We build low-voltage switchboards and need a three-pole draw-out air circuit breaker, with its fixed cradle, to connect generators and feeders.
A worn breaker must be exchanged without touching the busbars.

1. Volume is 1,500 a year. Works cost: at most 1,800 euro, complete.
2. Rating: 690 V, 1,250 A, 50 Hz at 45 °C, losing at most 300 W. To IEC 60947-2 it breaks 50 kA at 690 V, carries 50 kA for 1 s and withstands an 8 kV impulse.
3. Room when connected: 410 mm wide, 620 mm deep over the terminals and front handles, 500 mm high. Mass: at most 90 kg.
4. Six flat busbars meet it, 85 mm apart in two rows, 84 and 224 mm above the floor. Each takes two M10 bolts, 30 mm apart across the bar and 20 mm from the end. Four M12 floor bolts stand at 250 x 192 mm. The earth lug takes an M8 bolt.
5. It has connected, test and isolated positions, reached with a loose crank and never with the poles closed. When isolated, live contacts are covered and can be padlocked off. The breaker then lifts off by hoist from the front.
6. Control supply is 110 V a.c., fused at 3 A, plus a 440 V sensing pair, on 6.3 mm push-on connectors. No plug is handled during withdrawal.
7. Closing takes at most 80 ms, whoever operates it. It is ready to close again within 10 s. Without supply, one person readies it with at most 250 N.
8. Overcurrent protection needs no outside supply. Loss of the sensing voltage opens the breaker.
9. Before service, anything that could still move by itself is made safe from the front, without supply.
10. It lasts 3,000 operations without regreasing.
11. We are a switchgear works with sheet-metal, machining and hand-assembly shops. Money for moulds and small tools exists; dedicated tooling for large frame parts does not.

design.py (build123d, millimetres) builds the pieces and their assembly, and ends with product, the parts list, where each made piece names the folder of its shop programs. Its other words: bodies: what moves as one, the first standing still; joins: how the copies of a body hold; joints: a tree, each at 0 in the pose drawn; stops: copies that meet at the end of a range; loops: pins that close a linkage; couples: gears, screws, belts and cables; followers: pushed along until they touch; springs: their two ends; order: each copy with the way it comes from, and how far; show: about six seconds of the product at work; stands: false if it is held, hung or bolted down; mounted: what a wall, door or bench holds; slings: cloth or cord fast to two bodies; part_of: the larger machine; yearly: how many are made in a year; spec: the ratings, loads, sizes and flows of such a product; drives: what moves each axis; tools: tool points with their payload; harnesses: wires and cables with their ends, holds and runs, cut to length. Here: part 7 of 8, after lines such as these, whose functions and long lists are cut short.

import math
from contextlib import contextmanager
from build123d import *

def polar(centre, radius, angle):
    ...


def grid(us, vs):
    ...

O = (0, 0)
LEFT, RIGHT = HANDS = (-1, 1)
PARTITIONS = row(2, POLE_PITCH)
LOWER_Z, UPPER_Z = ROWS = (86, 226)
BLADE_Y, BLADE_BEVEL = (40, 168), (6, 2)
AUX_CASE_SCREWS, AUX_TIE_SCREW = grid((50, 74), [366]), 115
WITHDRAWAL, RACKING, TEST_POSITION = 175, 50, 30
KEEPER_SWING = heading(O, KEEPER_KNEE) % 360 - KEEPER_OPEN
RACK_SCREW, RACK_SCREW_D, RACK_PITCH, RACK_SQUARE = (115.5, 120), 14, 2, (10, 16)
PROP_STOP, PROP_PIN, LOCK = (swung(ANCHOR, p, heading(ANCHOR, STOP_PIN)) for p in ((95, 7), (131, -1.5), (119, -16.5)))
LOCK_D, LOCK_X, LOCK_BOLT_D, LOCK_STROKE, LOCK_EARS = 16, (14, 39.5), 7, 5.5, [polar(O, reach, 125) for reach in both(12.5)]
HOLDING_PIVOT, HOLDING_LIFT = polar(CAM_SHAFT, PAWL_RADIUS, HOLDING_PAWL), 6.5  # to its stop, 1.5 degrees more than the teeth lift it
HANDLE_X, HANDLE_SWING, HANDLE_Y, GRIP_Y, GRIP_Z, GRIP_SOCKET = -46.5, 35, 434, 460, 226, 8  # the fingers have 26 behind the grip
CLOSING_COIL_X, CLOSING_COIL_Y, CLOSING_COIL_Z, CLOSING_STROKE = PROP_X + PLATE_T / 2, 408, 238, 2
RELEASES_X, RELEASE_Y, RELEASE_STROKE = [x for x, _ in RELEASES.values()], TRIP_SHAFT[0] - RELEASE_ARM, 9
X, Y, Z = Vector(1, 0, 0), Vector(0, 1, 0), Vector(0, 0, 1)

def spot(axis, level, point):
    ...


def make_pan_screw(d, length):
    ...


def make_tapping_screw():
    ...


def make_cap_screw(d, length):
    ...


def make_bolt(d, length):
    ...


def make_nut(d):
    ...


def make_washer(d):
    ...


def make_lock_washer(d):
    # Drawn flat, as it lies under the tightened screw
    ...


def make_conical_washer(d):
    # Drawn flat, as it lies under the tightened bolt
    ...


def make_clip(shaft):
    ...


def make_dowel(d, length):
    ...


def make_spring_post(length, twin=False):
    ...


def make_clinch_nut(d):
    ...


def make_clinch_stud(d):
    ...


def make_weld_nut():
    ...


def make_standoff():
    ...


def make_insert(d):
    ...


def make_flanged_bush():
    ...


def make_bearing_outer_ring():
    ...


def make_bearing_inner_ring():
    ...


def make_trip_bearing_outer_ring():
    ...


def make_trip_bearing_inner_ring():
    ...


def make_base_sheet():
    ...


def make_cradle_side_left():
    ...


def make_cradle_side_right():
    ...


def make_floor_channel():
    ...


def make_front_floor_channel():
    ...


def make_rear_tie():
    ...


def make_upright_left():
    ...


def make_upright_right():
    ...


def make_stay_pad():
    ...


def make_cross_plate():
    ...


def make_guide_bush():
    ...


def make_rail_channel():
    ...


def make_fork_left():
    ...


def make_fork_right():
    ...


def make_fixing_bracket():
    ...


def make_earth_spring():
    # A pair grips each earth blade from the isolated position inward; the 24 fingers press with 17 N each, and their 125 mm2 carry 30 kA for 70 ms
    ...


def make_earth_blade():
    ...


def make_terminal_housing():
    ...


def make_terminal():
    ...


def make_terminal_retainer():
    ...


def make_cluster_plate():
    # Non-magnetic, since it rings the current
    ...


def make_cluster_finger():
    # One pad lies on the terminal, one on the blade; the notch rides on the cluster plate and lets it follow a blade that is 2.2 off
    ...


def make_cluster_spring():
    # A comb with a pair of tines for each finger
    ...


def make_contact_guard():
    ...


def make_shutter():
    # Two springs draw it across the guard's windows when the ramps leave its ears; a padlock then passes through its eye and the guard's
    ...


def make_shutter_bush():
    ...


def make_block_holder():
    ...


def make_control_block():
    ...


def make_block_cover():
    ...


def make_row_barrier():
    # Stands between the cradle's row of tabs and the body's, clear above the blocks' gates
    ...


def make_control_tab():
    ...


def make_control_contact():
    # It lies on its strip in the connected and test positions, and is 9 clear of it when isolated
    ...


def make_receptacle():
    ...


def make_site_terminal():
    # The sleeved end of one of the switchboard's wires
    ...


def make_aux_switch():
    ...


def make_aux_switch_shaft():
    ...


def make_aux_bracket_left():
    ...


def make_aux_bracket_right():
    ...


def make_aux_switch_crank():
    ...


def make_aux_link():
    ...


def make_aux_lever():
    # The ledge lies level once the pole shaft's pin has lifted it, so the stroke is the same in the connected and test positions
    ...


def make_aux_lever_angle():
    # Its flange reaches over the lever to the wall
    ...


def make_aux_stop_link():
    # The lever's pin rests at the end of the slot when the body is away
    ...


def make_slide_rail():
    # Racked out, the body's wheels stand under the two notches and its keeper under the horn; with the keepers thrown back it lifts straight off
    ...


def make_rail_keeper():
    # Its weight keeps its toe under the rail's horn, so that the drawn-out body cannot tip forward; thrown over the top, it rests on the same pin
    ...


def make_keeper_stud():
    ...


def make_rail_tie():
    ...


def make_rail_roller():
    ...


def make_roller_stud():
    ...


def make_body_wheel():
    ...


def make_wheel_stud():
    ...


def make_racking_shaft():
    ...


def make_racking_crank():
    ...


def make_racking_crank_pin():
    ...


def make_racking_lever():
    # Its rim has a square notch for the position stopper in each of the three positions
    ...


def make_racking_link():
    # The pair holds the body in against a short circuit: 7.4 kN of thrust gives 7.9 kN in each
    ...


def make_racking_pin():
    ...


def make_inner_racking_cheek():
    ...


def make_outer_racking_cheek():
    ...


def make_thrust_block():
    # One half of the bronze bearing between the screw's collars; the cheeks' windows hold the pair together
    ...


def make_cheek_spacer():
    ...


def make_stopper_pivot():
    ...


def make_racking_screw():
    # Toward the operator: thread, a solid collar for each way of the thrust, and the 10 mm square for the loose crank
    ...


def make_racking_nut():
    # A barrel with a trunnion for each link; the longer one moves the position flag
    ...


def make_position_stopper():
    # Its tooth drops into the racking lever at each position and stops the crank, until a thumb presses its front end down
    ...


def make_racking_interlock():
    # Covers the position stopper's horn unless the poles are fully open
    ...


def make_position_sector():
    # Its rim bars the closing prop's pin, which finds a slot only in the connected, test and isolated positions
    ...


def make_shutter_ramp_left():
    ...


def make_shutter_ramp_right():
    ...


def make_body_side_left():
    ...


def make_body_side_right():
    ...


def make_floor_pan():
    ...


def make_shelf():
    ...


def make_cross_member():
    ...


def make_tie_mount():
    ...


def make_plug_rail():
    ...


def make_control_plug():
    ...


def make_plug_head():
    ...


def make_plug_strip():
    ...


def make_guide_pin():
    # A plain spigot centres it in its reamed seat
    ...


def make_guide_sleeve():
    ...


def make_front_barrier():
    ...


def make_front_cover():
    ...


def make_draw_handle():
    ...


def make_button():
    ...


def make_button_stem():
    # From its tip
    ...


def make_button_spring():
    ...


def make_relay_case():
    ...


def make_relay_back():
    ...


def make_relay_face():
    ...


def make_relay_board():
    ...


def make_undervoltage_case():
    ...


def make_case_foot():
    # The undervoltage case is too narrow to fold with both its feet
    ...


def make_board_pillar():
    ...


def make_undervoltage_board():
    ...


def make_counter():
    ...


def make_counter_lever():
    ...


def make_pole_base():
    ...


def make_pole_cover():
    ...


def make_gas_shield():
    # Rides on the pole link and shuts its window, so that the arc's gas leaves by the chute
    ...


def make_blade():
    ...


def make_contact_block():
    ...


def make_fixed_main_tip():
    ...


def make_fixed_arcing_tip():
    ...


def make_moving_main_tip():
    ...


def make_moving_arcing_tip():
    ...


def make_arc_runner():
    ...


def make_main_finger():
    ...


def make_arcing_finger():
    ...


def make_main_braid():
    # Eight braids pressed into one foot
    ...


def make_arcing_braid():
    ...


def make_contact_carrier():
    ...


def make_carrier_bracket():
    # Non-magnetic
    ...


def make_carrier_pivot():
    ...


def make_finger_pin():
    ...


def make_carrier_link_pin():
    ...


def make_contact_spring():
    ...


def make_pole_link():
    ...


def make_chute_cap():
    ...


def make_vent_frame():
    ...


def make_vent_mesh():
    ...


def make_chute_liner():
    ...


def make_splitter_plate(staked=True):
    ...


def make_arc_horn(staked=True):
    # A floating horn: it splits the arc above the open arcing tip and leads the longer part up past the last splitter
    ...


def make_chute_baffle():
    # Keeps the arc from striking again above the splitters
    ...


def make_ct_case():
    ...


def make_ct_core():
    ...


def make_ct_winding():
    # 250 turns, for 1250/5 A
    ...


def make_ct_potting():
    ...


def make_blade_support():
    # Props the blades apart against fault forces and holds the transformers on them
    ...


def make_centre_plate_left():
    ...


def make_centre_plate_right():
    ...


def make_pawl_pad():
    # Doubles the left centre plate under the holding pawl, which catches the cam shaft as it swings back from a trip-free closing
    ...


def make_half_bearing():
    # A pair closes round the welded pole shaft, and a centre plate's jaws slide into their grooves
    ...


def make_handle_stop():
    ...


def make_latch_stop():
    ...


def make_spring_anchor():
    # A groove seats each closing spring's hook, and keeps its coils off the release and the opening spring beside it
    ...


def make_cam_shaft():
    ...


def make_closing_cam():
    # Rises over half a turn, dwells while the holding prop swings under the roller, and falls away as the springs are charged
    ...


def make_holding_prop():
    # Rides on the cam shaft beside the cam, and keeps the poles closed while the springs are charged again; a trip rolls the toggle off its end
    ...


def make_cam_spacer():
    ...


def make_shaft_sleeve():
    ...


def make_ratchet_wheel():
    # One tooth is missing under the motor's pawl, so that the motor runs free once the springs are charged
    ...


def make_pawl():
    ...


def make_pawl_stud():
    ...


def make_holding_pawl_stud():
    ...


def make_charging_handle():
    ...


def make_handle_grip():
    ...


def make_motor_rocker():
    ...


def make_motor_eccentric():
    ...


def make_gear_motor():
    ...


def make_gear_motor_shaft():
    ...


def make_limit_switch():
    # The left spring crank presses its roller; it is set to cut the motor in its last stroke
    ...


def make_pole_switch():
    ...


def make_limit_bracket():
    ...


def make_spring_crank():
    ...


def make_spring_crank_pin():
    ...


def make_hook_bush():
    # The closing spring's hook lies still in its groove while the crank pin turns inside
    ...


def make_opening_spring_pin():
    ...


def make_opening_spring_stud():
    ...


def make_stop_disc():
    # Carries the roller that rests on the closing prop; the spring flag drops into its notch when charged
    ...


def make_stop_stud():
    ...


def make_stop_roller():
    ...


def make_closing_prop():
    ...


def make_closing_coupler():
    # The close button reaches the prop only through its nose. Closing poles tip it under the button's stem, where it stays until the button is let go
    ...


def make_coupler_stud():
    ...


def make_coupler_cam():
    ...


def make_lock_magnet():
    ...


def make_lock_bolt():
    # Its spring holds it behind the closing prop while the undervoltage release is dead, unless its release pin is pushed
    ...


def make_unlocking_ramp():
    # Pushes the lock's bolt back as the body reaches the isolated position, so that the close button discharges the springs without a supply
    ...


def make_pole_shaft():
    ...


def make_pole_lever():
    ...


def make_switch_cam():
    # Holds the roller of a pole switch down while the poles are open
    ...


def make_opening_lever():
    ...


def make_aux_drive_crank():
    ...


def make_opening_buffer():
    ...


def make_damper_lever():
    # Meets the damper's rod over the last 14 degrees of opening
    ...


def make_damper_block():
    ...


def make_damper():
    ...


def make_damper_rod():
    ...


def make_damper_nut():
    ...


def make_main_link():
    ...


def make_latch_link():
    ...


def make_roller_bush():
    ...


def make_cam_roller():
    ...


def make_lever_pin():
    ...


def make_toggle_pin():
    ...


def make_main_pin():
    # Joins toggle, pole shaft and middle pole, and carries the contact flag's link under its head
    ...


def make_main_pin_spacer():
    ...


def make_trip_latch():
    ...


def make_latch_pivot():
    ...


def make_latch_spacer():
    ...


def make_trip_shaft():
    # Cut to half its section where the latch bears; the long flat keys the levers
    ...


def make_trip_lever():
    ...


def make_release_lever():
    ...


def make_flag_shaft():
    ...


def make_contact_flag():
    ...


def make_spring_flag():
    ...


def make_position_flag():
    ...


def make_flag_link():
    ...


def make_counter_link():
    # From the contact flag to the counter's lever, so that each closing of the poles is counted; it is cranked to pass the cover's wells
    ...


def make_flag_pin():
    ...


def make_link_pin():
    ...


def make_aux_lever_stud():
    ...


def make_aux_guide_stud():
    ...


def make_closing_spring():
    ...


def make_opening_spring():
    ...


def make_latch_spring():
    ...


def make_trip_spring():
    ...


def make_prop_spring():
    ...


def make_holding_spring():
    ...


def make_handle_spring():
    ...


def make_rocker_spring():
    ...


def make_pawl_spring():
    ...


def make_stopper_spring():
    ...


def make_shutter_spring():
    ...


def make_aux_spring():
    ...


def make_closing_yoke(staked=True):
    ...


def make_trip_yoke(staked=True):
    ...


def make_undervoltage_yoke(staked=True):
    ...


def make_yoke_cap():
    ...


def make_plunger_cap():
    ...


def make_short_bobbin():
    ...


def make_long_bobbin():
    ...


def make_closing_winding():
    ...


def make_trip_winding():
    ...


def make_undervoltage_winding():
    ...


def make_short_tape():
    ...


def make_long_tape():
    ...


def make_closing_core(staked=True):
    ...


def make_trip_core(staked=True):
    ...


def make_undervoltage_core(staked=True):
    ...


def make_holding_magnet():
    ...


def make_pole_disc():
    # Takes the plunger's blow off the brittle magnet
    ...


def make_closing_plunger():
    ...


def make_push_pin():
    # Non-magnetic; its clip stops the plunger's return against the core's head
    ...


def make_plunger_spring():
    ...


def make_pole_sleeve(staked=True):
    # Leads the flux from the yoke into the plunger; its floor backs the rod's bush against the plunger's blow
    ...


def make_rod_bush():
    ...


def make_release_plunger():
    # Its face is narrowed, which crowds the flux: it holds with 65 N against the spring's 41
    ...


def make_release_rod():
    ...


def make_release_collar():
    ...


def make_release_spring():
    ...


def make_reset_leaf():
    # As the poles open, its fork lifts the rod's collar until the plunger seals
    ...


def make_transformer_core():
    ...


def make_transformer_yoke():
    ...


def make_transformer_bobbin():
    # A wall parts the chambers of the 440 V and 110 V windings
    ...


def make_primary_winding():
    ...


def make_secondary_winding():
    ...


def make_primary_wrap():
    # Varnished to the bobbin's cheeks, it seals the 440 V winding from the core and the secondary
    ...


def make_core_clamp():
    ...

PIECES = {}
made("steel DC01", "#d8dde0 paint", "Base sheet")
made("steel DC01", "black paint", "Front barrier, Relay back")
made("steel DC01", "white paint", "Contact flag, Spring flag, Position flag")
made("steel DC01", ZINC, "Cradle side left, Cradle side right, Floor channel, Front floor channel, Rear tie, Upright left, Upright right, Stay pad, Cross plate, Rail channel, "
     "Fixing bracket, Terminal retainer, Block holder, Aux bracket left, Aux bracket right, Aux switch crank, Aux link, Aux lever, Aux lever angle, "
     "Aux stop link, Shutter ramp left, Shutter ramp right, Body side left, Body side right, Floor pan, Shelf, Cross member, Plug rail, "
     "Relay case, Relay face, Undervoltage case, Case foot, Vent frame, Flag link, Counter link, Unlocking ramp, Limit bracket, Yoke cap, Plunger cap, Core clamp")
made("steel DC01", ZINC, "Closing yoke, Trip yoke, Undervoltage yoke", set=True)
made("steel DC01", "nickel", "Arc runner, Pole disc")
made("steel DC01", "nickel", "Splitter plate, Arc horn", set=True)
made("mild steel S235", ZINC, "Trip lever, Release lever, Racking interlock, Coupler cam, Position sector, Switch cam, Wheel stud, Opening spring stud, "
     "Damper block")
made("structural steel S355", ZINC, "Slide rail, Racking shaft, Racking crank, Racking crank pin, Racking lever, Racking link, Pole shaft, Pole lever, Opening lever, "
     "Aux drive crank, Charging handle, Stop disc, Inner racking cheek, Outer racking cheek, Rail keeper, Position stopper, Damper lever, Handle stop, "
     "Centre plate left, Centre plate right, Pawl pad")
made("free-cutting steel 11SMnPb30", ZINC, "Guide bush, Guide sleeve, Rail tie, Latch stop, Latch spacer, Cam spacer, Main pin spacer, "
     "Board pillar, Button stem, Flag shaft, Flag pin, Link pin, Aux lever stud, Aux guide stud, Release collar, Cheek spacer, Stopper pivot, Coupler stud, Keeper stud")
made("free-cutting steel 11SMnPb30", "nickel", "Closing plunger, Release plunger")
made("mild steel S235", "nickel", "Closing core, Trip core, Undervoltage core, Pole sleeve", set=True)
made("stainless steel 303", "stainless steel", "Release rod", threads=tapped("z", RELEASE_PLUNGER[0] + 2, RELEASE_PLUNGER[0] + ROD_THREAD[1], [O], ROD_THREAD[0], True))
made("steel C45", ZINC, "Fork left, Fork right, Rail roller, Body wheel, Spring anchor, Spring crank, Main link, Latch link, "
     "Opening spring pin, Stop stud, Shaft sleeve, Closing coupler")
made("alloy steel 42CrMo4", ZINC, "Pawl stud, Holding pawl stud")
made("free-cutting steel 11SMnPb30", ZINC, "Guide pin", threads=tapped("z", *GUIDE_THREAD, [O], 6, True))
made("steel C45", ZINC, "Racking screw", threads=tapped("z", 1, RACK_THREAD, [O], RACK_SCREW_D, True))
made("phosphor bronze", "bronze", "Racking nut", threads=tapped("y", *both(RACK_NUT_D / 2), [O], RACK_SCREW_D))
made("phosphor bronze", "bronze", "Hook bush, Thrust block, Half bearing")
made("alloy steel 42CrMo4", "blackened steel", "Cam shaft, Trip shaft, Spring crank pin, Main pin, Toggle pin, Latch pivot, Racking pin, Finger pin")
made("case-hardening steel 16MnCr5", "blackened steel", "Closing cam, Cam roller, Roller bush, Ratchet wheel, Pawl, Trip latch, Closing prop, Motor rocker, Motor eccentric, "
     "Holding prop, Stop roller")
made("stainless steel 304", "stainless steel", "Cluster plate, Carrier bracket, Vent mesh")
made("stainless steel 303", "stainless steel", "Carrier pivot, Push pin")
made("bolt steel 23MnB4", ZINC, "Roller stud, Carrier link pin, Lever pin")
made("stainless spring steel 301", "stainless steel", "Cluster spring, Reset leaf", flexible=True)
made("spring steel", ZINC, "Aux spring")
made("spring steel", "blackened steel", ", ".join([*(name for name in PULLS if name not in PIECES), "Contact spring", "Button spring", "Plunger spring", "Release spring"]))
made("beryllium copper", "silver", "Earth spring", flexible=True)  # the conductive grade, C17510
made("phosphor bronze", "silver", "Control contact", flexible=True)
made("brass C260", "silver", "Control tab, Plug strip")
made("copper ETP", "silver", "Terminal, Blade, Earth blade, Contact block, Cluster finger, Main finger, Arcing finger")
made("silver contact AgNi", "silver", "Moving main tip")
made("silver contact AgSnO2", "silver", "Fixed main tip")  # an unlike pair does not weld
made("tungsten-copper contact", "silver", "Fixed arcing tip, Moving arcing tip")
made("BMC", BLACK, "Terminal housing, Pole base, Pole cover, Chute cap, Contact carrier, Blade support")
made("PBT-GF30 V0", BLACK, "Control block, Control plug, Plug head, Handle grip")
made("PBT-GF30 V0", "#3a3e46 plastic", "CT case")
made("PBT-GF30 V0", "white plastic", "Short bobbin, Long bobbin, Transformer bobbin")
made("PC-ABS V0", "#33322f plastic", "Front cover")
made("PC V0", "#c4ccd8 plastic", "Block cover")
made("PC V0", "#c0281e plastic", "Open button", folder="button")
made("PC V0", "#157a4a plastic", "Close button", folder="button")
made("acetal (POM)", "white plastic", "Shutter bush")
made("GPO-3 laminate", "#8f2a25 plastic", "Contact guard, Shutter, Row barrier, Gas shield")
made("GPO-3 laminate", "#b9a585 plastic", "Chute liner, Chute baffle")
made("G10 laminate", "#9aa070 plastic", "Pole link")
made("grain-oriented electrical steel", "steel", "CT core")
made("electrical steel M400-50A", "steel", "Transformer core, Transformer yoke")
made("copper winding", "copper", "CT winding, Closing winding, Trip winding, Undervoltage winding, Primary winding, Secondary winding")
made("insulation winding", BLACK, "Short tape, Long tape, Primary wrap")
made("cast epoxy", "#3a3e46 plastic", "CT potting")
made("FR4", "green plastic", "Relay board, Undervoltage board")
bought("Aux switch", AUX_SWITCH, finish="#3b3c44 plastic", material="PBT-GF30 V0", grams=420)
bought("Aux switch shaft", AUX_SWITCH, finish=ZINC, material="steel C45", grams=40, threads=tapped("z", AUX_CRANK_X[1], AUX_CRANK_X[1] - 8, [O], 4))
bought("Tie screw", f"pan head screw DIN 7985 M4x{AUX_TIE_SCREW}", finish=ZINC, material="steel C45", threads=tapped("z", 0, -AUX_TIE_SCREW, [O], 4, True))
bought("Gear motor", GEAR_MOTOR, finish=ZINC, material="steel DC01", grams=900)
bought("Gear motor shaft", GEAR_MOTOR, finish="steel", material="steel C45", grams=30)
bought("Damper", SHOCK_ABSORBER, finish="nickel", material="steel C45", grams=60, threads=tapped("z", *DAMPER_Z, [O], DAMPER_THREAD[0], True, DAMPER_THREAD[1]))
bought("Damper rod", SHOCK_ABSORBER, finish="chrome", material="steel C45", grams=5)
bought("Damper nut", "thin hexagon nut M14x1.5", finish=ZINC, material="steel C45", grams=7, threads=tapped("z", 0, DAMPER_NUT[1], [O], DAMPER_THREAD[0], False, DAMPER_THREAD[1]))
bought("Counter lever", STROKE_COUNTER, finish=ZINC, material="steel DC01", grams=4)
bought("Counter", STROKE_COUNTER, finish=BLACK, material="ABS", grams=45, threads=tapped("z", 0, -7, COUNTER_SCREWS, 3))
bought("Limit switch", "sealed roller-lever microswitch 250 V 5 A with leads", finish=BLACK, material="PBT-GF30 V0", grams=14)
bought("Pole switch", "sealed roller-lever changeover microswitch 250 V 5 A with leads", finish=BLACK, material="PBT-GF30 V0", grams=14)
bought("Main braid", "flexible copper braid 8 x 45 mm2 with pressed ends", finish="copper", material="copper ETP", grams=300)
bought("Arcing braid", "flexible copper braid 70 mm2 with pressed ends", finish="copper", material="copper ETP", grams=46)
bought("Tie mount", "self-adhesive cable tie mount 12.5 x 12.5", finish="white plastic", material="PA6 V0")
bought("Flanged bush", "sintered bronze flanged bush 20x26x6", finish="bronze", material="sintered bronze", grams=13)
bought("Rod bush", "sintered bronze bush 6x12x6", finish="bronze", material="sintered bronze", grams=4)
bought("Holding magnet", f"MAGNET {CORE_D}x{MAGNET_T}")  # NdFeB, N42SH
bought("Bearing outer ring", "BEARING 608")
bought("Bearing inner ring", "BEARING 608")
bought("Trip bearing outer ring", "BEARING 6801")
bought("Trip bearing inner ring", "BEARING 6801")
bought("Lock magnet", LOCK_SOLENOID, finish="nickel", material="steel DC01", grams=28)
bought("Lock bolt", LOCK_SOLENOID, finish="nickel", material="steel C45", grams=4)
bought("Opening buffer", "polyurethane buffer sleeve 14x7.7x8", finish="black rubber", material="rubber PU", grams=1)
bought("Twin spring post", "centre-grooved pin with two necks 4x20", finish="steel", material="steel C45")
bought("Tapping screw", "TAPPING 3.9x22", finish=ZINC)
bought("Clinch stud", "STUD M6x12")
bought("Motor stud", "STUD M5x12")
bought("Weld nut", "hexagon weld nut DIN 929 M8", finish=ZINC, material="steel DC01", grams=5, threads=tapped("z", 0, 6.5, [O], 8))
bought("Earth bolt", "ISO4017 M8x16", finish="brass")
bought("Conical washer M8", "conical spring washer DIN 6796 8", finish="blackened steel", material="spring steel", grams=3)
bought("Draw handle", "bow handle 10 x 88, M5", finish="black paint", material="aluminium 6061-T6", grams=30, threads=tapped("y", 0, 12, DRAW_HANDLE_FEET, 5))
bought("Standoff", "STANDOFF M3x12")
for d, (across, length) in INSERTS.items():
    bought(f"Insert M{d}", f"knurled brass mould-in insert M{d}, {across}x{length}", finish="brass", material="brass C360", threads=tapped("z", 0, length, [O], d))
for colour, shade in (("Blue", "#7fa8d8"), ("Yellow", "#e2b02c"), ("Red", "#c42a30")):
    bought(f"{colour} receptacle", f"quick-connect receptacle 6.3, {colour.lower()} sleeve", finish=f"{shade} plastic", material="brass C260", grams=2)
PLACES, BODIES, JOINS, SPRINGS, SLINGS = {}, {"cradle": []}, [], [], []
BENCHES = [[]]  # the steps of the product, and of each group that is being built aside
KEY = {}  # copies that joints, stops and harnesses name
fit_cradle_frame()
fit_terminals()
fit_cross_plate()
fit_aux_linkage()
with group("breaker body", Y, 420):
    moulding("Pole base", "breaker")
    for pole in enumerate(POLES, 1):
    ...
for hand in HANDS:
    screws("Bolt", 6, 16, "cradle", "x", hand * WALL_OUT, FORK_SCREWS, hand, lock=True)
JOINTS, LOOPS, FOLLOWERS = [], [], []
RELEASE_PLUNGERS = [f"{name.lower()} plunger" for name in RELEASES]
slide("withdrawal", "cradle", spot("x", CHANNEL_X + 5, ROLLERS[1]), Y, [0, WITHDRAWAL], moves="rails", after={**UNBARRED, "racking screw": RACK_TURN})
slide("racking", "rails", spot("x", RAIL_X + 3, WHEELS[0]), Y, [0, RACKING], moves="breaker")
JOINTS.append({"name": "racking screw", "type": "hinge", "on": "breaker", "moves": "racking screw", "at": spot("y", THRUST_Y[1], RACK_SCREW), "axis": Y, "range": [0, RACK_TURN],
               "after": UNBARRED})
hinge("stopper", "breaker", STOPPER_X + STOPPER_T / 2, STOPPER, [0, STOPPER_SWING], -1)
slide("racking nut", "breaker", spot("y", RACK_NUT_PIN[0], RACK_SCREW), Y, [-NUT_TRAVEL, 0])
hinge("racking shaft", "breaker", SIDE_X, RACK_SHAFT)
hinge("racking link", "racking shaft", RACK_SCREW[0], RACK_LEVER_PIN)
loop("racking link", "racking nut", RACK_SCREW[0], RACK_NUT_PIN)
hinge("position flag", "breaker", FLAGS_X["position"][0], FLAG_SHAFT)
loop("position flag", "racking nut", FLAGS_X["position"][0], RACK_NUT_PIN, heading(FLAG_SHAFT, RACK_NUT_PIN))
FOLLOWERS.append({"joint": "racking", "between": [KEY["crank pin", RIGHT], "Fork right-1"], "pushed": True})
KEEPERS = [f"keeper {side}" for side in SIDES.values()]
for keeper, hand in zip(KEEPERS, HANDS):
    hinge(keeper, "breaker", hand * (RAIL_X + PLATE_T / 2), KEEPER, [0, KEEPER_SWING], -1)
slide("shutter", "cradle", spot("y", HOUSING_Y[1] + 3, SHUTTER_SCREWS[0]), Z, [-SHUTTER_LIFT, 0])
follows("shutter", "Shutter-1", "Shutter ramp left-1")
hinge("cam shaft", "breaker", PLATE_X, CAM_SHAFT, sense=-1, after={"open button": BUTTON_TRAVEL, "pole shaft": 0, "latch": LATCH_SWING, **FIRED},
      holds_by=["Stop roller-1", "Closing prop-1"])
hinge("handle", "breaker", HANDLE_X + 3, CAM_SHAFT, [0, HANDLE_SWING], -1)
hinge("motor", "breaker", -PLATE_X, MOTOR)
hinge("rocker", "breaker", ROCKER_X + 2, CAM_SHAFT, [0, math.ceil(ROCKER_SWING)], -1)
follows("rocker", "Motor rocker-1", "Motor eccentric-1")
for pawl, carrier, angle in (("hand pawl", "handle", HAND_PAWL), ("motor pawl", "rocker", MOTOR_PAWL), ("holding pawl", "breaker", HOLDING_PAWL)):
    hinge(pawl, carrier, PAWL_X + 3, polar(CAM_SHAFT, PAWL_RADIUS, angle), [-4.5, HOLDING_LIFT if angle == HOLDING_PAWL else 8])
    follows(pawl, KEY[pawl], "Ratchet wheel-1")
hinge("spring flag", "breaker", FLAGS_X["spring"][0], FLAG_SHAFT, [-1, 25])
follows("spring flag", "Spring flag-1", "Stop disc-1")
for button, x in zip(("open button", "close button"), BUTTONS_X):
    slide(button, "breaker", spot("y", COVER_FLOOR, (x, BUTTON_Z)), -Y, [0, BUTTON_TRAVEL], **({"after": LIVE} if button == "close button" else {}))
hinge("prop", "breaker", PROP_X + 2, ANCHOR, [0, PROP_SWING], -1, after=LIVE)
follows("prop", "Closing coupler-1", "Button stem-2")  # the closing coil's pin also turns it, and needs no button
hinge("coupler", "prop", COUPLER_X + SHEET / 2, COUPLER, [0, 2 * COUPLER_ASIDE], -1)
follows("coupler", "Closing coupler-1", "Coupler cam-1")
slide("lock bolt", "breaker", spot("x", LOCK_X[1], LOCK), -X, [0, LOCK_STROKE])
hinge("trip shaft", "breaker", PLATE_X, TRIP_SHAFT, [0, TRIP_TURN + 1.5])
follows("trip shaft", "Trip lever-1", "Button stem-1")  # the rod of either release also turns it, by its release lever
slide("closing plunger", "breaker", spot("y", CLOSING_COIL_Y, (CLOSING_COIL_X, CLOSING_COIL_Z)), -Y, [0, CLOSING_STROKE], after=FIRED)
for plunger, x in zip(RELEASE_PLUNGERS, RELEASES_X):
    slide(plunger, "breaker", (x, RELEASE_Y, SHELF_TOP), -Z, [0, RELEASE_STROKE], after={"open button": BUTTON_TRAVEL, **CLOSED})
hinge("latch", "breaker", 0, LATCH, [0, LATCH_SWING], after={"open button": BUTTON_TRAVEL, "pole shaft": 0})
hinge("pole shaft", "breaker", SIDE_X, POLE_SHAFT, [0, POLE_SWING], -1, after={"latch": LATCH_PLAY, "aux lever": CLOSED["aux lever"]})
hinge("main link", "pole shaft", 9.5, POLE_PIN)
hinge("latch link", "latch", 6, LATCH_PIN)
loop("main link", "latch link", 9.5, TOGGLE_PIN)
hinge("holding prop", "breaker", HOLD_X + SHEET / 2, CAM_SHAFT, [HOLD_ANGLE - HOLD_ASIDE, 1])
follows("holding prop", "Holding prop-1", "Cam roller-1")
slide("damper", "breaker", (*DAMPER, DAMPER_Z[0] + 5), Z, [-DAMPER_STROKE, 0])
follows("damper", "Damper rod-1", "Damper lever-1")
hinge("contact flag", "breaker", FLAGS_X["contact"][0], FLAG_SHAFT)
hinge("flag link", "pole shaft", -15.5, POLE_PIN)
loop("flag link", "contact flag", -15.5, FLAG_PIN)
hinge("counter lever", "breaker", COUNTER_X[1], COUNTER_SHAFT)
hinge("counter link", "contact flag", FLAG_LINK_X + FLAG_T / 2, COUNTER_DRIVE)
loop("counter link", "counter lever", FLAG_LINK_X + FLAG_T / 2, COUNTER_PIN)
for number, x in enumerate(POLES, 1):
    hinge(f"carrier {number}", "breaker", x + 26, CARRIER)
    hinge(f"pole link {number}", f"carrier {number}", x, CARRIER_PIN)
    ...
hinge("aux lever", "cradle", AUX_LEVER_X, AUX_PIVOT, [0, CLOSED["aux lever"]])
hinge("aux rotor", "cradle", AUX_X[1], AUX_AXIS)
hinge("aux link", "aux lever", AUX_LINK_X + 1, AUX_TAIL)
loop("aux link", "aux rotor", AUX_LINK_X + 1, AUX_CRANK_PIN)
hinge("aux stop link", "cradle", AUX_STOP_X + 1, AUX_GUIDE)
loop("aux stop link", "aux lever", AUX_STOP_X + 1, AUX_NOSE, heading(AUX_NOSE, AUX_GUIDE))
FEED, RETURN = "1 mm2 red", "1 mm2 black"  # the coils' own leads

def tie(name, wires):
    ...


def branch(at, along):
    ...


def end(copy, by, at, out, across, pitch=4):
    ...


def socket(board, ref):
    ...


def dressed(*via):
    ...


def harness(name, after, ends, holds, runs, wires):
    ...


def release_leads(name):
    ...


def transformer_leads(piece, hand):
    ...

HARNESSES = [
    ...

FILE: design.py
    harness(
        "Trip leads", "@control transformer", {"actuator": release_leads("Trip"), "relay": socket("Relay", "J3")},
        {}, [["actuator", 120, (-25, 325, 318), "relay"]], [("+24V", "relay.1", "actuator.1", 0.6, FEED), ("TRIP", "relay.2", "actuator.2", 0.6, RETURN)]),
    harness(
        "Secondary leads", "@control transformer",
        {"secondary": transformer_leads("Secondary winding", LEFT), "board": socket("Undervoltage", "J1")},
        {}, [dressed("secondary", 135, (58, 344, 314), (58, 346, 342), (66, 380, 346), (70, 387.5, 358), (70, 385, 386), "board")],
        [("AC1", "secondary.1", "board.1", 0.1), ("AC2", "secondary.2", "board.3", 0.1)]),
    harness(
        "Release leads", "@shelf",
        {"release": release_leads("Undervoltage"), "board": socket("Undervoltage", "J2"),
         "lock": end("Lock magnet-1", "lead", spot("x", 33, polar(LOCK, LOCK_D / 2, 165)), spot("x", 0, polar(O, 1, 165)), X)},
        {"split": branch((40, 358, 345), Y), "shelf": tie("shelf", 2), "cover": tie("lock", 2)},
        [["release", 44, (46, 342, 328), "split"], dressed("split", 109, (40, 382, 345), (40, 387.5, 358), (42, 384, 388), (54, 362, 391), "board"),
         ["split", 110, (48, 326, 332), (78, 311, 302), "shelf", 110, (PARTITIONS[1], 303, 292), (PARTITIONS[1], 286, 262), "cover", 80, (38, 280, 184), "lock"]],
        [("HOLD+", "board.1", "release.1", 0.1, FEED), ("HOLD-", "board.2", "release.2", 0.1, RETURN),
         ("HOLD+", "board.1", "lock.1", 0.1, RETURN), ("HOLD-", "board.2", "lock.2", 0.1, RETURN)]),  # the lock magnet has no polarity
]


def placed(piece, shape):
    return [at * shape for at in PLACES[piece]]


if __name__ == "__main__":
    assembly = Compound(children=[
        *placed("Base sheet", make_base_sheet()),  # Base sheet
        *placed("Cradle side left", make_cradle_side_left()),  # Cradle side left
        *placed("Floor channel", make_floor_channel()),  # Floor channel
        *placed("Front floor channel", make_front_floor_channel()),  # Front floor channel
        *placed("Cradle side right", make_cradle_side_right()),  # Cradle side right
        *placed("Rear tie", make_rear_tie()),  # Rear tie
        *placed("Terminal housing", make_terminal_housing()),  # Terminal housing
        *placed("Earth spring", make_earth_spring()),  # Earth spring
        *placed("Rail channel", make_rail_channel()),  # Rail channel
        *placed("Fixing bracket", make_fixing_bracket()),  # Fixing bracket
        *placed("Terminal", make_terminal()),  # Terminal
        *placed("Terminal retainer", make_terminal_retainer()),  # Terminal retainer
        *placed("Cluster plate", make_cluster_plate()),  # Cluster plate
        *placed("Cluster finger", make_cluster_finger()),  # Cluster finger
        *placed("Cluster spring", make_cluster_spring()),  # Cluster spring
        *placed("Contact guard", make_contact_guard()),  # Contact guard
        *placed("Shutter", make_shutter()),  # Shutter
        *placed("Shutter bush", make_shutter_bush()),  # Shutter bush
        *placed("Shutter spring", make_shutter_spring()),  # Shutter spring
        *placed("Upright left", make_upright_left()),  # Upright left
        *placed("Stay pad", make_stay_pad()),  # Stay pad
        *placed("Upright right", make_upright_right()),  # Upright right
        *placed("Cross plate", make_cross_plate()),  # Cross plate
        *placed("Guide bush", make_guide_bush()),  # Guide bush
        *placed("Block holder", make_block_holder()),  # Block holder
        *placed("Control block", make_control_block()),  # Control block
        *placed("Control tab", make_control_tab()),  # Control tab
        *placed("Control contact", make_control_contact()),  # Control contact
        *placed("Block cover", make_block_cover()),  # Block cover
        *placed("Row barrier", make_row_barrier()),  # Row barrier
        *placed("Aux bracket left", make_aux_bracket_left()),  # Aux bracket left
        *placed("Aux bracket right", make_aux_bracket_right()),  # Aux bracket right
        *placed("Aux switch crank", make_aux_switch_crank()),  # Aux switch crank
        *placed("Aux lever stud", make_aux_lever_stud()),  # Aux lever stud
        *placed("Aux guide stud", make_aux_guide_stud()),  # Aux guide stud
        *placed("Aux lever", make_aux_lever()),  # Aux lever
        *placed("Aux lever angle", make_aux_lever_angle()),  # Aux lever angle
        *placed("Aux stop link", make_aux_stop_link()),  # Aux stop link
        *placed("Link pin", make_link_pin()),  # Link pin
        *placed("Aux link", make_aux_link()),  # Aux link
        *placed("Aux spring", make_aux_spring()),  # Aux spring
        *placed("Pole base", make_pole_base()),  # Pole base
        *placed("Contact block", make_contact_block()),  # Contact block
        *placed("Blade", make_blade()),  # Blade
        *placed("Fixed main tip", make_fixed_main_tip()),  # Fixed main tip
        *placed("Fixed arcing tip", make_fixed_arcing_tip()),  # Fixed arcing tip
        *placed("Arc runner", make_arc_runner()),  # Arc runner
        *placed("Main finger", make_main_finger()),  # Main finger
        *placed("Moving main tip", make_moving_main_tip()),  # Moving main tip
        *placed("Arcing finger", make_arcing_finger()),  # Arcing finger
        *placed("Moving arcing tip", make_moving_arcing_tip()),  # Moving arcing tip
        *placed("Contact spring", make_contact_spring()),  # Contact spring
        *placed("Contact carrier", make_contact_carrier()),  # Contact carrier
        *placed("Finger pin", make_finger_pin()),  # Finger pin
        *placed("Carrier bracket", make_carrier_bracket()),  # Carrier bracket
        *placed("Carrier pivot", make_carrier_pivot()),  # Carrier pivot
        *placed("Pole link", make_pole_link()),  # Pole link
        *placed("Carrier link pin", make_carrier_link_pin()),  # Carrier link pin
        *placed("Pole cover", make_pole_cover()),  # Pole cover
        *placed("Gas shield", make_gas_shield()),  # Gas shield
        *placed("Pole shaft", make_pole_shaft()),  # Pole shaft
        *placed("Pole lever", make_pole_lever()),  # Pole lever
        *placed("Switch cam", make_switch_cam()),  # Switch cam
        *placed("Racking interlock", make_racking_interlock()),  # Racking interlock
        *placed("Damper lever", make_damper_lever()),  # Damper lever
        *placed("Opening lever", make_opening_lever()),  # Opening lever
        *placed("Opening spring pin", make_opening_spring_pin()),  # Opening spring pin
        *placed("Reset leaf", make_reset_leaf()),  # Reset leaf
        *placed("Half bearing", make_half_bearing()),  # Half bearing
        *placed("Centre plate right", make_centre_plate_right()),  # Centre plate right
        *placed("Closing yoke", make_closing_yoke()),  # Closing yoke
        *placed("Closing core", make_closing_core()),  # Closing core
        *placed("Short bobbin", make_short_bobbin()),  # Short bobbin
        *placed("Closing winding", make_closing_winding()),  # Closing winding
        *placed("Short tape", make_short_tape()),  # Short tape
        *placed("Plunger cap", make_plunger_cap()),  # Plunger cap
        *placed("Yoke cap", make_yoke_cap()),  # Yoke cap
        *placed("Plunger spring", make_plunger_spring()),  # Plunger spring
        *placed("Closing plunger", make_closing_plunger()),  # Closing plunger
        *placed("Push pin", make_push_pin()),  # Push pin
        *placed("Cam shaft", make_cam_shaft()),  # Cam shaft
        *placed("Closing cam", make_closing_cam()),  # Closing cam
        *placed("Holding prop", make_holding_prop()),  # Holding prop
        *placed("Cam spacer", make_cam_spacer()),  # Cam spacer
        *placed("Trip shaft", make_trip_shaft()),  # Trip shaft
        *placed("Trip lever", make_trip_lever()),  # Trip lever
        *placed("Trip spring", make_trip_spring()),  # Trip spring
        *placed("Centre plate left", make_centre_plate_left()),  # Centre plate left
        *placed("Pawl pad", make_pawl_pad()),  # Pawl pad
        *placed("Handle stop", make_handle_stop()),  # Handle stop
        *placed("Holding pawl stud", make_holding_pawl_stud()),  # Holding pawl stud
        *placed("Holding spring", make_holding_spring()),  # Holding spring
        *placed("Floor pan", make_floor_pan()),  # Floor pan
        *placed("Earth blade", make_earth_blade()),  # Earth blade
        *placed("Latch spacer", make_latch_spacer()),  # Latch spacer
        *placed("Trip latch", make_trip_latch()),  # Trip latch
        *placed("Roller bush", make_roller_bush()),  # Roller bush
        *placed("Cam roller", make_cam_roller()),  # Cam roller
        *placed("Latch link", make_latch_link()),  # Latch link
        *placed("Lever pin", make_lever_pin()),  # Lever pin
        *placed("Main link", make_main_link()),  # Main link
        *placed("Toggle pin", make_toggle_pin()),  # Toggle pin
        *placed("Latch pivot", make_latch_pivot()),  # Latch pivot
        *placed("Latch stop", make_latch_stop()),  # Latch stop
        *placed("Latch spring", make_latch_spring()),  # Latch spring
        *placed("Contact flag", make_contact_flag()),  # Contact flag
        *placed("Flag link", make_flag_link()),  # Flag link
        *placed("Flag pin", make_flag_pin()),  # Flag pin
        *placed("Counter link", make_counter_link()),  # Counter link
        *placed("Motor rocker", make_motor_rocker()),  # Motor rocker
        *placed("Pawl stud", make_pawl_stud()),  # Pawl stud
        *placed("Ratchet wheel", make_ratchet_wheel()),  # Ratchet wheel
        *placed("Pawl", make_pawl()),  # Pawl
        *placed("Pawl spring", make_pawl_spring()),  # Pawl spring
        *placed("Rocker spring", make_rocker_spring()),  # Rocker spring
        *placed("Shaft sleeve", make_shaft_sleeve()),  # Shaft sleeve
        *placed("Charging handle", make_charging_handle()),  # Charging handle
        *placed("Handle spring", make_handle_spring()),  # Handle spring
        *placed("Stop disc", make_stop_disc()),  # Stop disc
        *placed("Stop stud", make_stop_stud()),  # Stop stud
        *placed("Stop roller", make_stop_roller()),  # Stop roller
        *placed("Spring crank", make_spring_crank()),  # Spring crank
        *placed("Spring crank pin", make_spring_crank_pin()),  # Spring crank pin
        *placed("Hook bush", make_hook_bush()),  # Hook bush
        *placed("Limit bracket", make_limit_bracket()),  # Limit bracket
        *placed("Spring anchor", make_spring_anchor()),  # Spring anchor
        *placed("Closing prop", make_closing_prop()),  # Closing prop
        *placed("Coupler stud", make_coupler_stud()),  # Coupler stud
        *placed("Closing coupler", make_closing_coupler()),  # Closing coupler
        *placed("Coupler cam", make_coupler_cam()),  # Coupler cam
        *placed("Prop spring", make_prop_spring()),  # Prop spring
        *placed("Release lever", make_release_lever()),  # Release lever
        *placed("Flag shaft", make_flag_shaft()),  # Flag shaft
        *placed("Spring flag", make_spring_flag()),  # Spring flag
        *placed("Closing spring", make_closing_spring()),  # Closing spring
        *placed("Position flag", make_position_flag()),  # Position flag
        *placed("Main pin spacer", make_main_pin_spacer()),  # Main pin spacer
        *placed("Main pin", make_main_pin()),  # Main pin
        *placed("Racking link", make_racking_link()),  # Racking link
        *placed("Racking nut", make_racking_nut()),  # Racking nut
        *placed("Racking screw", make_racking_screw()),  # Racking screw
        *placed("Racking shaft", make_racking_shaft()),  # Racking shaft
        *placed("Position sector", make_position_sector()),  # Position sector
        *placed("Unlocking ramp", make_unlocking_ramp()),  # Unlocking ramp
        *placed("Racking lever", make_racking_lever()),  # Racking lever
        *placed("Racking pin", make_racking_pin()),  # Racking pin
        *placed("Inner racking cheek", make_inner_racking_cheek()),  # Inner racking cheek
        *placed("Outer racking cheek", make_outer_racking_cheek()),  # Outer racking cheek
        *placed("Thrust block", make_thrust_block()),  # Thrust block
        *placed("Cheek spacer", make_cheek_spacer()),  # Cheek spacer
        *placed("Stopper pivot", make_stopper_pivot()),  # Stopper pivot
        *placed("Position stopper", make_position_stopper()),  # Position stopper
        *placed("Stopper spring", make_stopper_spring()),  # Stopper spring
        *placed("Body side left", make_body_side_left()),  # Body side left
        *placed("Wheel stud", make_wheel_stud()),  # Wheel stud
        *placed("Opening spring stud", make_opening_spring_stud()),  # Opening spring stud
        *placed("Damper block", make_damper_block()),  # Damper block
        *placed("Motor eccentric", make_motor_eccentric()),  # Motor eccentric
        *placed("Racking crank", make_racking_crank()),  # Racking crank
        *placed("Racking crank pin", make_racking_crank_pin()),  # Racking crank pin
        *placed("Shutter ramp left", make_shutter_ramp_left()),  # Shutter ramp left
        *placed("Body side right", make_body_side_right()),  # Body side right
        *placed("Shutter ramp right", make_shutter_ramp_right()),  # Shutter ramp right
        *placed("Aux drive crank", make_aux_drive_crank()),  # Aux drive crank
        *placed("Opening spring", make_opening_spring()),  # Opening spring
        *placed("Shelf", make_shelf()),  # Shelf
        *placed("Trip yoke", make_trip_yoke()),  # Trip yoke
        *placed("Pole sleeve", make_pole_sleeve()),  # Pole sleeve
        *placed("Trip winding", make_trip_winding()),  # Trip winding
        *placed("Release plunger", make_release_plunger()),  # Release plunger
        *placed("Release rod", make_release_rod()),  # Release rod
        *placed("Trip core", make_trip_core()),  # Trip core
        *placed("Pole disc", make_pole_disc()),  # Pole disc
        *placed("Release spring", make_release_spring()),  # Release spring
        *placed("Release collar", make_release_collar()),  # Release collar
        *placed("Undervoltage yoke", make_undervoltage_yoke()),  # Undervoltage yoke
        *placed("Long bobbin", make_long_bobbin()),  # Long bobbin
        *placed("Undervoltage winding", make_undervoltage_winding()),  # Undervoltage winding
        *placed("Long tape", make_long_tape()),  # Long tape
        *placed("Undervoltage core", make_undervoltage_core()),  # Undervoltage core
        *placed("Transformer core", make_transformer_core()),  # Transformer core
        *placed("Transformer bobbin", make_transformer_bobbin()),  # Transformer bobbin
        *placed("Primary winding", make_primary_winding()),  # Primary winding
        *placed("Secondary winding", make_secondary_winding()),  # Secondary winding
        *placed("Primary wrap", make_primary_wrap()),  # Primary wrap
        *placed("Transformer yoke", make_transformer_yoke()),  # Transformer yoke
        *placed("Core clamp", make_core_clamp()),  # Core clamp
        *placed("Relay face", make_relay_face()),  # Relay face
        *placed("Relay board", make_relay_board()),  # Relay board
        *placed("Relay case", make_relay_case()),  # Relay case
        *placed("Relay back", make_relay_back()),  # Relay back
        *placed("Undervoltage case", make_undervoltage_case()),  # Undervoltage case
        *placed("Case foot", make_case_foot()),  # Case foot
        *placed("Board pillar", make_board_pillar()),  # Board pillar
        *placed("Undervoltage board", make_undervoltage_board()),  # Undervoltage board
        *placed("Cross member", make_cross_member()),  # Cross member
        *placed("Plug rail", make_plug_rail()),  # Plug rail
        *placed("Control plug", make_control_plug()),  # Control plug
        *placed("Plug head", make_plug_head()),  # Plug head
        *placed("Plug strip", make_plug_strip()),  # Plug strip
        *placed("Guide pin", make_guide_pin()),  # Guide pin
        *placed("Guide sleeve", make_guide_sleeve()),  # Guide sleeve
        *placed("CT case", make_ct_case()),  # CT case
        *placed("CT core", make_ct_core()),  # CT core
        *placed("CT winding", make_ct_winding()),  # CT winding
        *placed("CT potting", make_ct_potting()),  # CT potting
        *placed("Blade support", make_blade_support()),  # Blade support
        *placed("Chute liner", make_chute_liner()),  # Chute liner
        *placed("Splitter plate", make_splitter_plate()),  # Splitter plate
        *placed("Arc horn", make_arc_horn()),  # Arc horn
        *placed("Chute baffle", make_chute_baffle()),  # Chute baffle

        *placed("Vent mesh", make_vent_mesh()),  # Vent mesh
        *placed("Vent frame", make_vent_frame()),  # Vent frame
        *placed("Chute cap", make_chute_cap()),  # Chute cap
        *placed("Front cover", make_front_cover()),  # Front cover
        *placed("Button spring", make_button_spring()),  # Button spring
        *placed("Open button", make_button()),  # Open button
        *placed("Button stem", make_button_stem()),  # Button stem
        *placed("Close button", make_button()),  # Close button
        *placed("Handle grip", make_handle_grip()),  # Handle grip
        *placed("Front barrier", make_front_barrier()),  # Front barrier
        *placed("Body wheel", make_body_wheel()),  # Body wheel
        *placed("Slide rail", make_slide_rail()),  # Slide rail
        *placed("Rail keeper", make_rail_keeper()),  # Rail keeper
        *placed("Keeper stud", make_keeper_stud()),  # Keeper stud
        *placed("Rail roller", make_rail_roller()),  # Rail roller
        *placed("Roller stud", make_roller_stud()),  # Roller stud
        *placed("Rail tie", make_rail_tie()),  # Rail tie
        *placed("Fork left", make_fork_left()),  # Fork left
        *placed("Fork right", make_fork_right()),  # Fork right
        *placed("Arcing braid", make_arcing_braid()),  # Arcing braid
        *placed("Aux switch", make_aux_switch()),  # Aux switch
        *placed("Aux switch shaft", make_aux_switch_shaft()),  # Aux switch shaft
        *placed("Bearing inner ring", make_bearing_inner_ring()),  # Bearing inner ring
        *placed("Bearing outer ring", make_bearing_outer_ring()),  # Bearing outer ring
        *placed("Blue receptacle", make_receptacle()),  # Blue receptacle
        *placed("Bolt M4x8", make_bolt(4, 8)),  # Bolt M4x8
        *placed("Bolt M5x10", make_bolt(5, 10)),  # Bolt M5x10
        *placed("Bolt M6x16", make_bolt(6, 16)),  # Bolt M6x16
        *placed("Bolt M6x20", make_bolt(6, 20)),  # Bolt M6x20
        *placed("Bolt M6x40", make_bolt(6, 40)),  # Bolt M6x40
        *placed("Bolt M8x16", make_bolt(8, 16)),  # Bolt M8x16
        *placed("Bolt M8x30", make_bolt(8, 30)),  # Bolt M8x30
        *placed("Cap screw M4x8", make_cap_screw(4, 8)),  # Cap screw M4x8
        *placed("Cap screw M6x10", make_cap_screw(6, 10)),  # Cap screw M6x10
        *placed("Cap screw M6x6", make_cap_screw(6, 6)),  # Cap screw M6x6
        *placed("Clinch nut M4", make_clinch_nut(4)),  # Clinch nut M4
        *placed("Clinch nut M5", make_clinch_nut(5)),  # Clinch nut M5
        *placed("Clinch nut M6", make_clinch_nut(6)),  # Clinch nut M6
        *placed("Clinch stud", make_clinch_stud(6)),  # Clinch stud
        *placed("Clip for 10", make_clip(10)),  # Clip for 10
        *placed("Clip for 12", make_clip(12)),  # Clip for 12
        *placed("Clip for 14", make_clip(14)),  # Clip for 14
        *placed("Clip for 4", make_clip(4)),  # Clip for 4
        *placed("Clip for 6", make_clip(6)),  # Clip for 6
        *placed("Clip for 8", make_clip(8)),  # Clip for 8
        *placed("Conical washer M8", make_conical_washer(8)),  # Conical washer M8
        *placed("Counter", make_counter()),  # Counter
        *placed("Counter lever", make_counter_lever()),  # Counter lever
        *placed("Damper", make_damper()),  # Damper
        *placed("Damper nut", make_damper_nut()),  # Damper nut
        *placed("Damper rod", make_damper_rod()),  # Damper rod
        *placed("Draw handle", make_draw_handle()),  # Draw handle
        *placed("Earth bolt", make_bolt(8, 16)),  # Earth bolt
        *placed("Flanged bush", make_flanged_bush()),  # Flanged bush
        *placed("Gear motor", make_gear_motor()),  # Gear motor
        *placed("Gear motor shaft", make_gear_motor_shaft()),  # Gear motor shaft
        *placed("Grooved pin 2x10", make_dowel(2, 10)),  # Grooved pin 2x10
        *placed("Grooved pin 2x22", make_dowel(2, 22)),  # Grooved pin 2x22
        *placed("Grooved pin 2x30", make_dowel(2, 30)),  # Grooved pin 2x30
        *placed("Grooved pin 2x6", make_dowel(2, 6)),  # Grooved pin 2x6
        *placed("Grooved pin 3x30", make_dowel(3, 30)),  # Grooved pin 3x30
        *placed("Grooved pin 4x12", make_dowel(4, 12)),  # Grooved pin 4x12
        *placed("Grooved pin 6x10", make_dowel(6, 10)),  # Grooved pin 6x10
        *placed("Grooved pin 6x16", make_dowel(6, 16)),  # Grooved pin 6x16
        *placed("Grooved pin 6x24", make_dowel(6, 24)),  # Grooved pin 6x24
        *placed("Grooved pin 6x45", make_dowel(6, 45)),  # Grooved pin 6x45
        *placed("Grooved pin 6x8", make_dowel(6, 8)),  # Grooved pin 6x8
        *placed("Grooved pin 8x12", make_dowel(8, 12)),  # Grooved pin 8x12
        *placed("Grooved pin 8x16", make_dowel(8, 16)),  # Grooved pin 8x16
        *placed("Holding magnet", make_holding_magnet()),  # Holding magnet
        *placed("Insert M4", make_insert(4)),  # Insert M4
        *placed("Insert M5", make_insert(5)),  # Insert M5
        *placed("Insert M6", make_insert(6)),  # Insert M6
        *placed("Limit switch", make_limit_switch()),  # Limit switch
        *placed("Lock bolt", make_lock_bolt()),  # Lock bolt
        *placed("Lock magnet", make_lock_magnet()),  # Lock magnet
        *placed("Main braid", make_main_braid()),  # Main braid
        *placed("Motor stud", make_clinch_stud(5)),  # Motor stud
        *placed("Nut M4", make_nut(4)),  # Nut M4
        *placed("Nut M5", make_nut(5)),  # Nut M5
        *placed("Nut M6", make_nut(6)),  # Nut M6
        *placed("Nut M8", make_nut(8)),  # Nut M8
        *placed("Opening buffer", make_opening_buffer()),  # Opening buffer
        *placed("Pole switch", make_pole_switch()),  # Pole switch
        *placed("Red receptacle", make_site_terminal()),  # Red receptacle
        *placed("Rod bush", make_rod_bush()),  # Rod bush
        *placed("Screw M3x12", make_pan_screw(3, 12)),  # Screw M3x12
        *placed("Screw M3x14", make_pan_screw(3, 14)),  # Screw M3x14
        *placed("Screw M3x8", make_pan_screw(3, 8)),  # Screw M3x8
        *placed("Screw M4x10", make_pan_screw(4, 10)),  # Screw M4x10
        *placed("Screw M4x12", make_pan_screw(4, 12)),  # Screw M4x12
        *placed("Screw M4x16", make_pan_screw(4, 16)),  # Screw M4x16
        *placed("Screw M4x30", make_pan_screw(4, 30)),  # Screw M4x30
        *placed("Screw M4x6", make_pan_screw(4, 6)),  # Screw M4x6
        *placed("Screw M4x8", make_pan_screw(4, 8)),  # Screw M4x8
        *placed("Screw M5x10", make_pan_screw(5, 10)),  # Screw M5x10
        *placed("Screw M5x12", make_pan_screw(5, 12)),  # Screw M5x12
        *placed("Screw M5x20", make_pan_screw(5, 20)),  # Screw M5x20
        *placed("Screw M5x45", make_pan_screw(5, 45)),  # Screw M5x45
        *placed("Screw M5x8", make_pan_screw(5, 8)),  # Screw M5x8
        *placed("Spring lock washer M3", make_lock_washer(3)),  # Spring lock washer M3
        *placed("Spring lock washer M4", make_lock_washer(4)),  # Spring lock washer M4
        *placed("Spring lock washer M5", make_lock_washer(5)),  # Spring lock washer M5
        *placed("Spring lock washer M6", make_lock_washer(6)),  # Spring lock washer M6
        *placed("Spring lock washer M8", make_lock_washer(8)),  # Spring lock washer M8
        *placed("Spring post 4x10", make_spring_post(10)),  # Spring post 4x10
        *placed("Spring post 4x12", make_spring_post(12)),  # Spring post 4x12
        *placed("Spring post 4x16", make_spring_post(16)),  # Spring post 4x16
        *placed("Spring post 4x20", make_spring_post(20)),  # Spring post 4x20
        *placed("Spring post 4x24", make_spring_post(24)),  # Spring post 4x24
        *placed("Spring post 4x32", make_spring_post(32)),  # Spring post 4x32
        *placed("Twin spring post", make_spring_post(20, twin=True)),  # Twin spring post
        *placed("Standoff", make_standoff()),  # Standoff
        *placed("Tapping screw", make_tapping_screw()),  # Tapping screw
        *placed("Tie mount", make_tie_mount()),  # Tie mount
        *placed("Tie screw", make_pan_screw(4, AUX_TIE_SCREW)),  # Tie screw
        *placed("Trip bearing inner ring", make_trip_bearing_inner_ring()),  # Trip bearing inner ring
        *placed("Trip bearing outer ring", make_trip_bearing_outer_ring()),  # Trip bearing outer ring
        *placed("Washer M4", make_washer(4)),  # Washer M4
        *placed("Washer M5", make_washer(5)),  # Washer M5
        *placed("Washer M6", make_washer(6)),  # Washer M6
        *placed("Washer M8", make_washer(8)),  # Washer M8
        *placed("Weld nut", make_weld_nut()),  # Weld nut
        *placed("Yellow receptacle", make_site_terminal()),  # Yellow receptacle
    ])

# Supplies: main circuit 690 V 1250 A at the six terminals; control 110 V a.c. 3 A and the 440 V sensing pair, both fused in the switchboard, at the control blocks.
# Ways 2 and 3 feed the gear motor through its limit switch, 6 opens through the left pole switch's make contact and the relay board,
# 10 and 14 feed the closing winding through the anti-pump relay, the right pole switch's break contact and a rectifier,
# 11 and 13, with an empty way between them, the control transformer, whose 110 V holds the release in and draws the lock magnet's bolt, through the undervoltage board.
# The current transformers (5 A, star point earthed) feed the relay board, which pulses the trip actuator.
product = {
    "name": "Three-pole draw-out air circuit breaker 1250 A",
    "yearly": 1500,
    "pieces": PIECES,
    "bodies": BODIES,
    "joins": JOINS,
    "joints": JOINTS,
    "loops": LOOPS,
    "followers": FOLLOWERS,
    "couples": [{"follows": "racking nut", "drive": "racking screw", "ratio": -RACK_PITCH / 360, "between": ["Racking nut-1", "Racking screw-1"]}],
    "stops": [
        {"joint": "withdrawal", "at": WITHDRAWAL, "between": [KEY["rail stops", RIGHT][0], "Fork right-1"]},
        {"joint": "withdrawal", "at": 0, "between": [KEY["rail stops", RIGHT][1], "Fork right-1"]},
        *[{"joint": keeper, "at": at, "between": [KEY[keeper], KEY[keeper, "stop"]]} for keeper, at in grid(KEEPERS, (0, KEEPER_SWING))],
        {"joint": "trip shaft", "at": 0, "between": ["Trip lever-1", KEY["trip stop"]]},
        {"joint": "handle", "at": 0, "between": ["Charging handle-1", KEY["handle stops"][0]]},
        {"joint": "handle", "at": HANDLE_SWING, "between": ["Charging handle-1", KEY["handle stops"][1]]},
        {"joint": "holding pawl", "at": HOLDING_LIFT, "between": [KEY["holding pawl"], KEY["pawl stop"]]},
        {"joint": "latch", "at": 0, "between": ["Trip latch-1", "Latch stop-1"]},
        {"joint": "pole shaft", "at": 0, "between": ["Opening lever-1", "Opening buffer-1"]},
        {"joint": "closing plunger", "at": 0, "between": [KEY["closing plunger"], "Closing core-1"]},
        {"joint": "closing plunger", "at": CLOSING_STROKE, "between": ["Closing plunger-1", "Closing core-1"]},
        *[{"joint": plunger, "at": at, "between": [KEY[plunger], KEY[plunger, stop]]} for plunger in RELEASE_PLUNGERS for at, stop in ((0, "pole"), (RELEASE_STROKE, "bush"))],
    ],
    "springs": SPRINGS,
    "slings": SLINGS,
    "harnesses": HARNESSES,
    "drives": [
        {"joint": "motor", "by": ["Gear motor-1", "Gear motor shaft-1"], "rated": 2.2, "peak": 6, "speed": 900, "brake": False},
        {"joint": "closing plunger", "by": ["Closing core-1", "Closing plunger-1"], "rated": 60, "peak": 90, "speed": 250, "brake": False},
        {"joint": "lock bolt", "by": ["Lock magnet-1", "Lock bolt-1"], "rated": 1, "peak": 4, "speed": 200, "brake": False},
        # The releases are thrown by their springs once the pole lets go, and cocked by the reset leaves
        *[{"joint": plunger, "by": [KEY[plunger, "pole"], KEY[plunger]], "rated": 27, "peak": 41, "speed": 800, "brake": False} for plunger in RELEASE_PLUNGERS],
    ],
    "tools": [{"on": "Blade-3", "at": (0, BLADE_Y[0], UPPER_Z), "payload_kg": 0},
              {"on": KEY["arcing finger 2"], "at": PLACES["Moving arcing tip"][1].position, "payload_kg": 0}],
    "order": BENCHES[0],
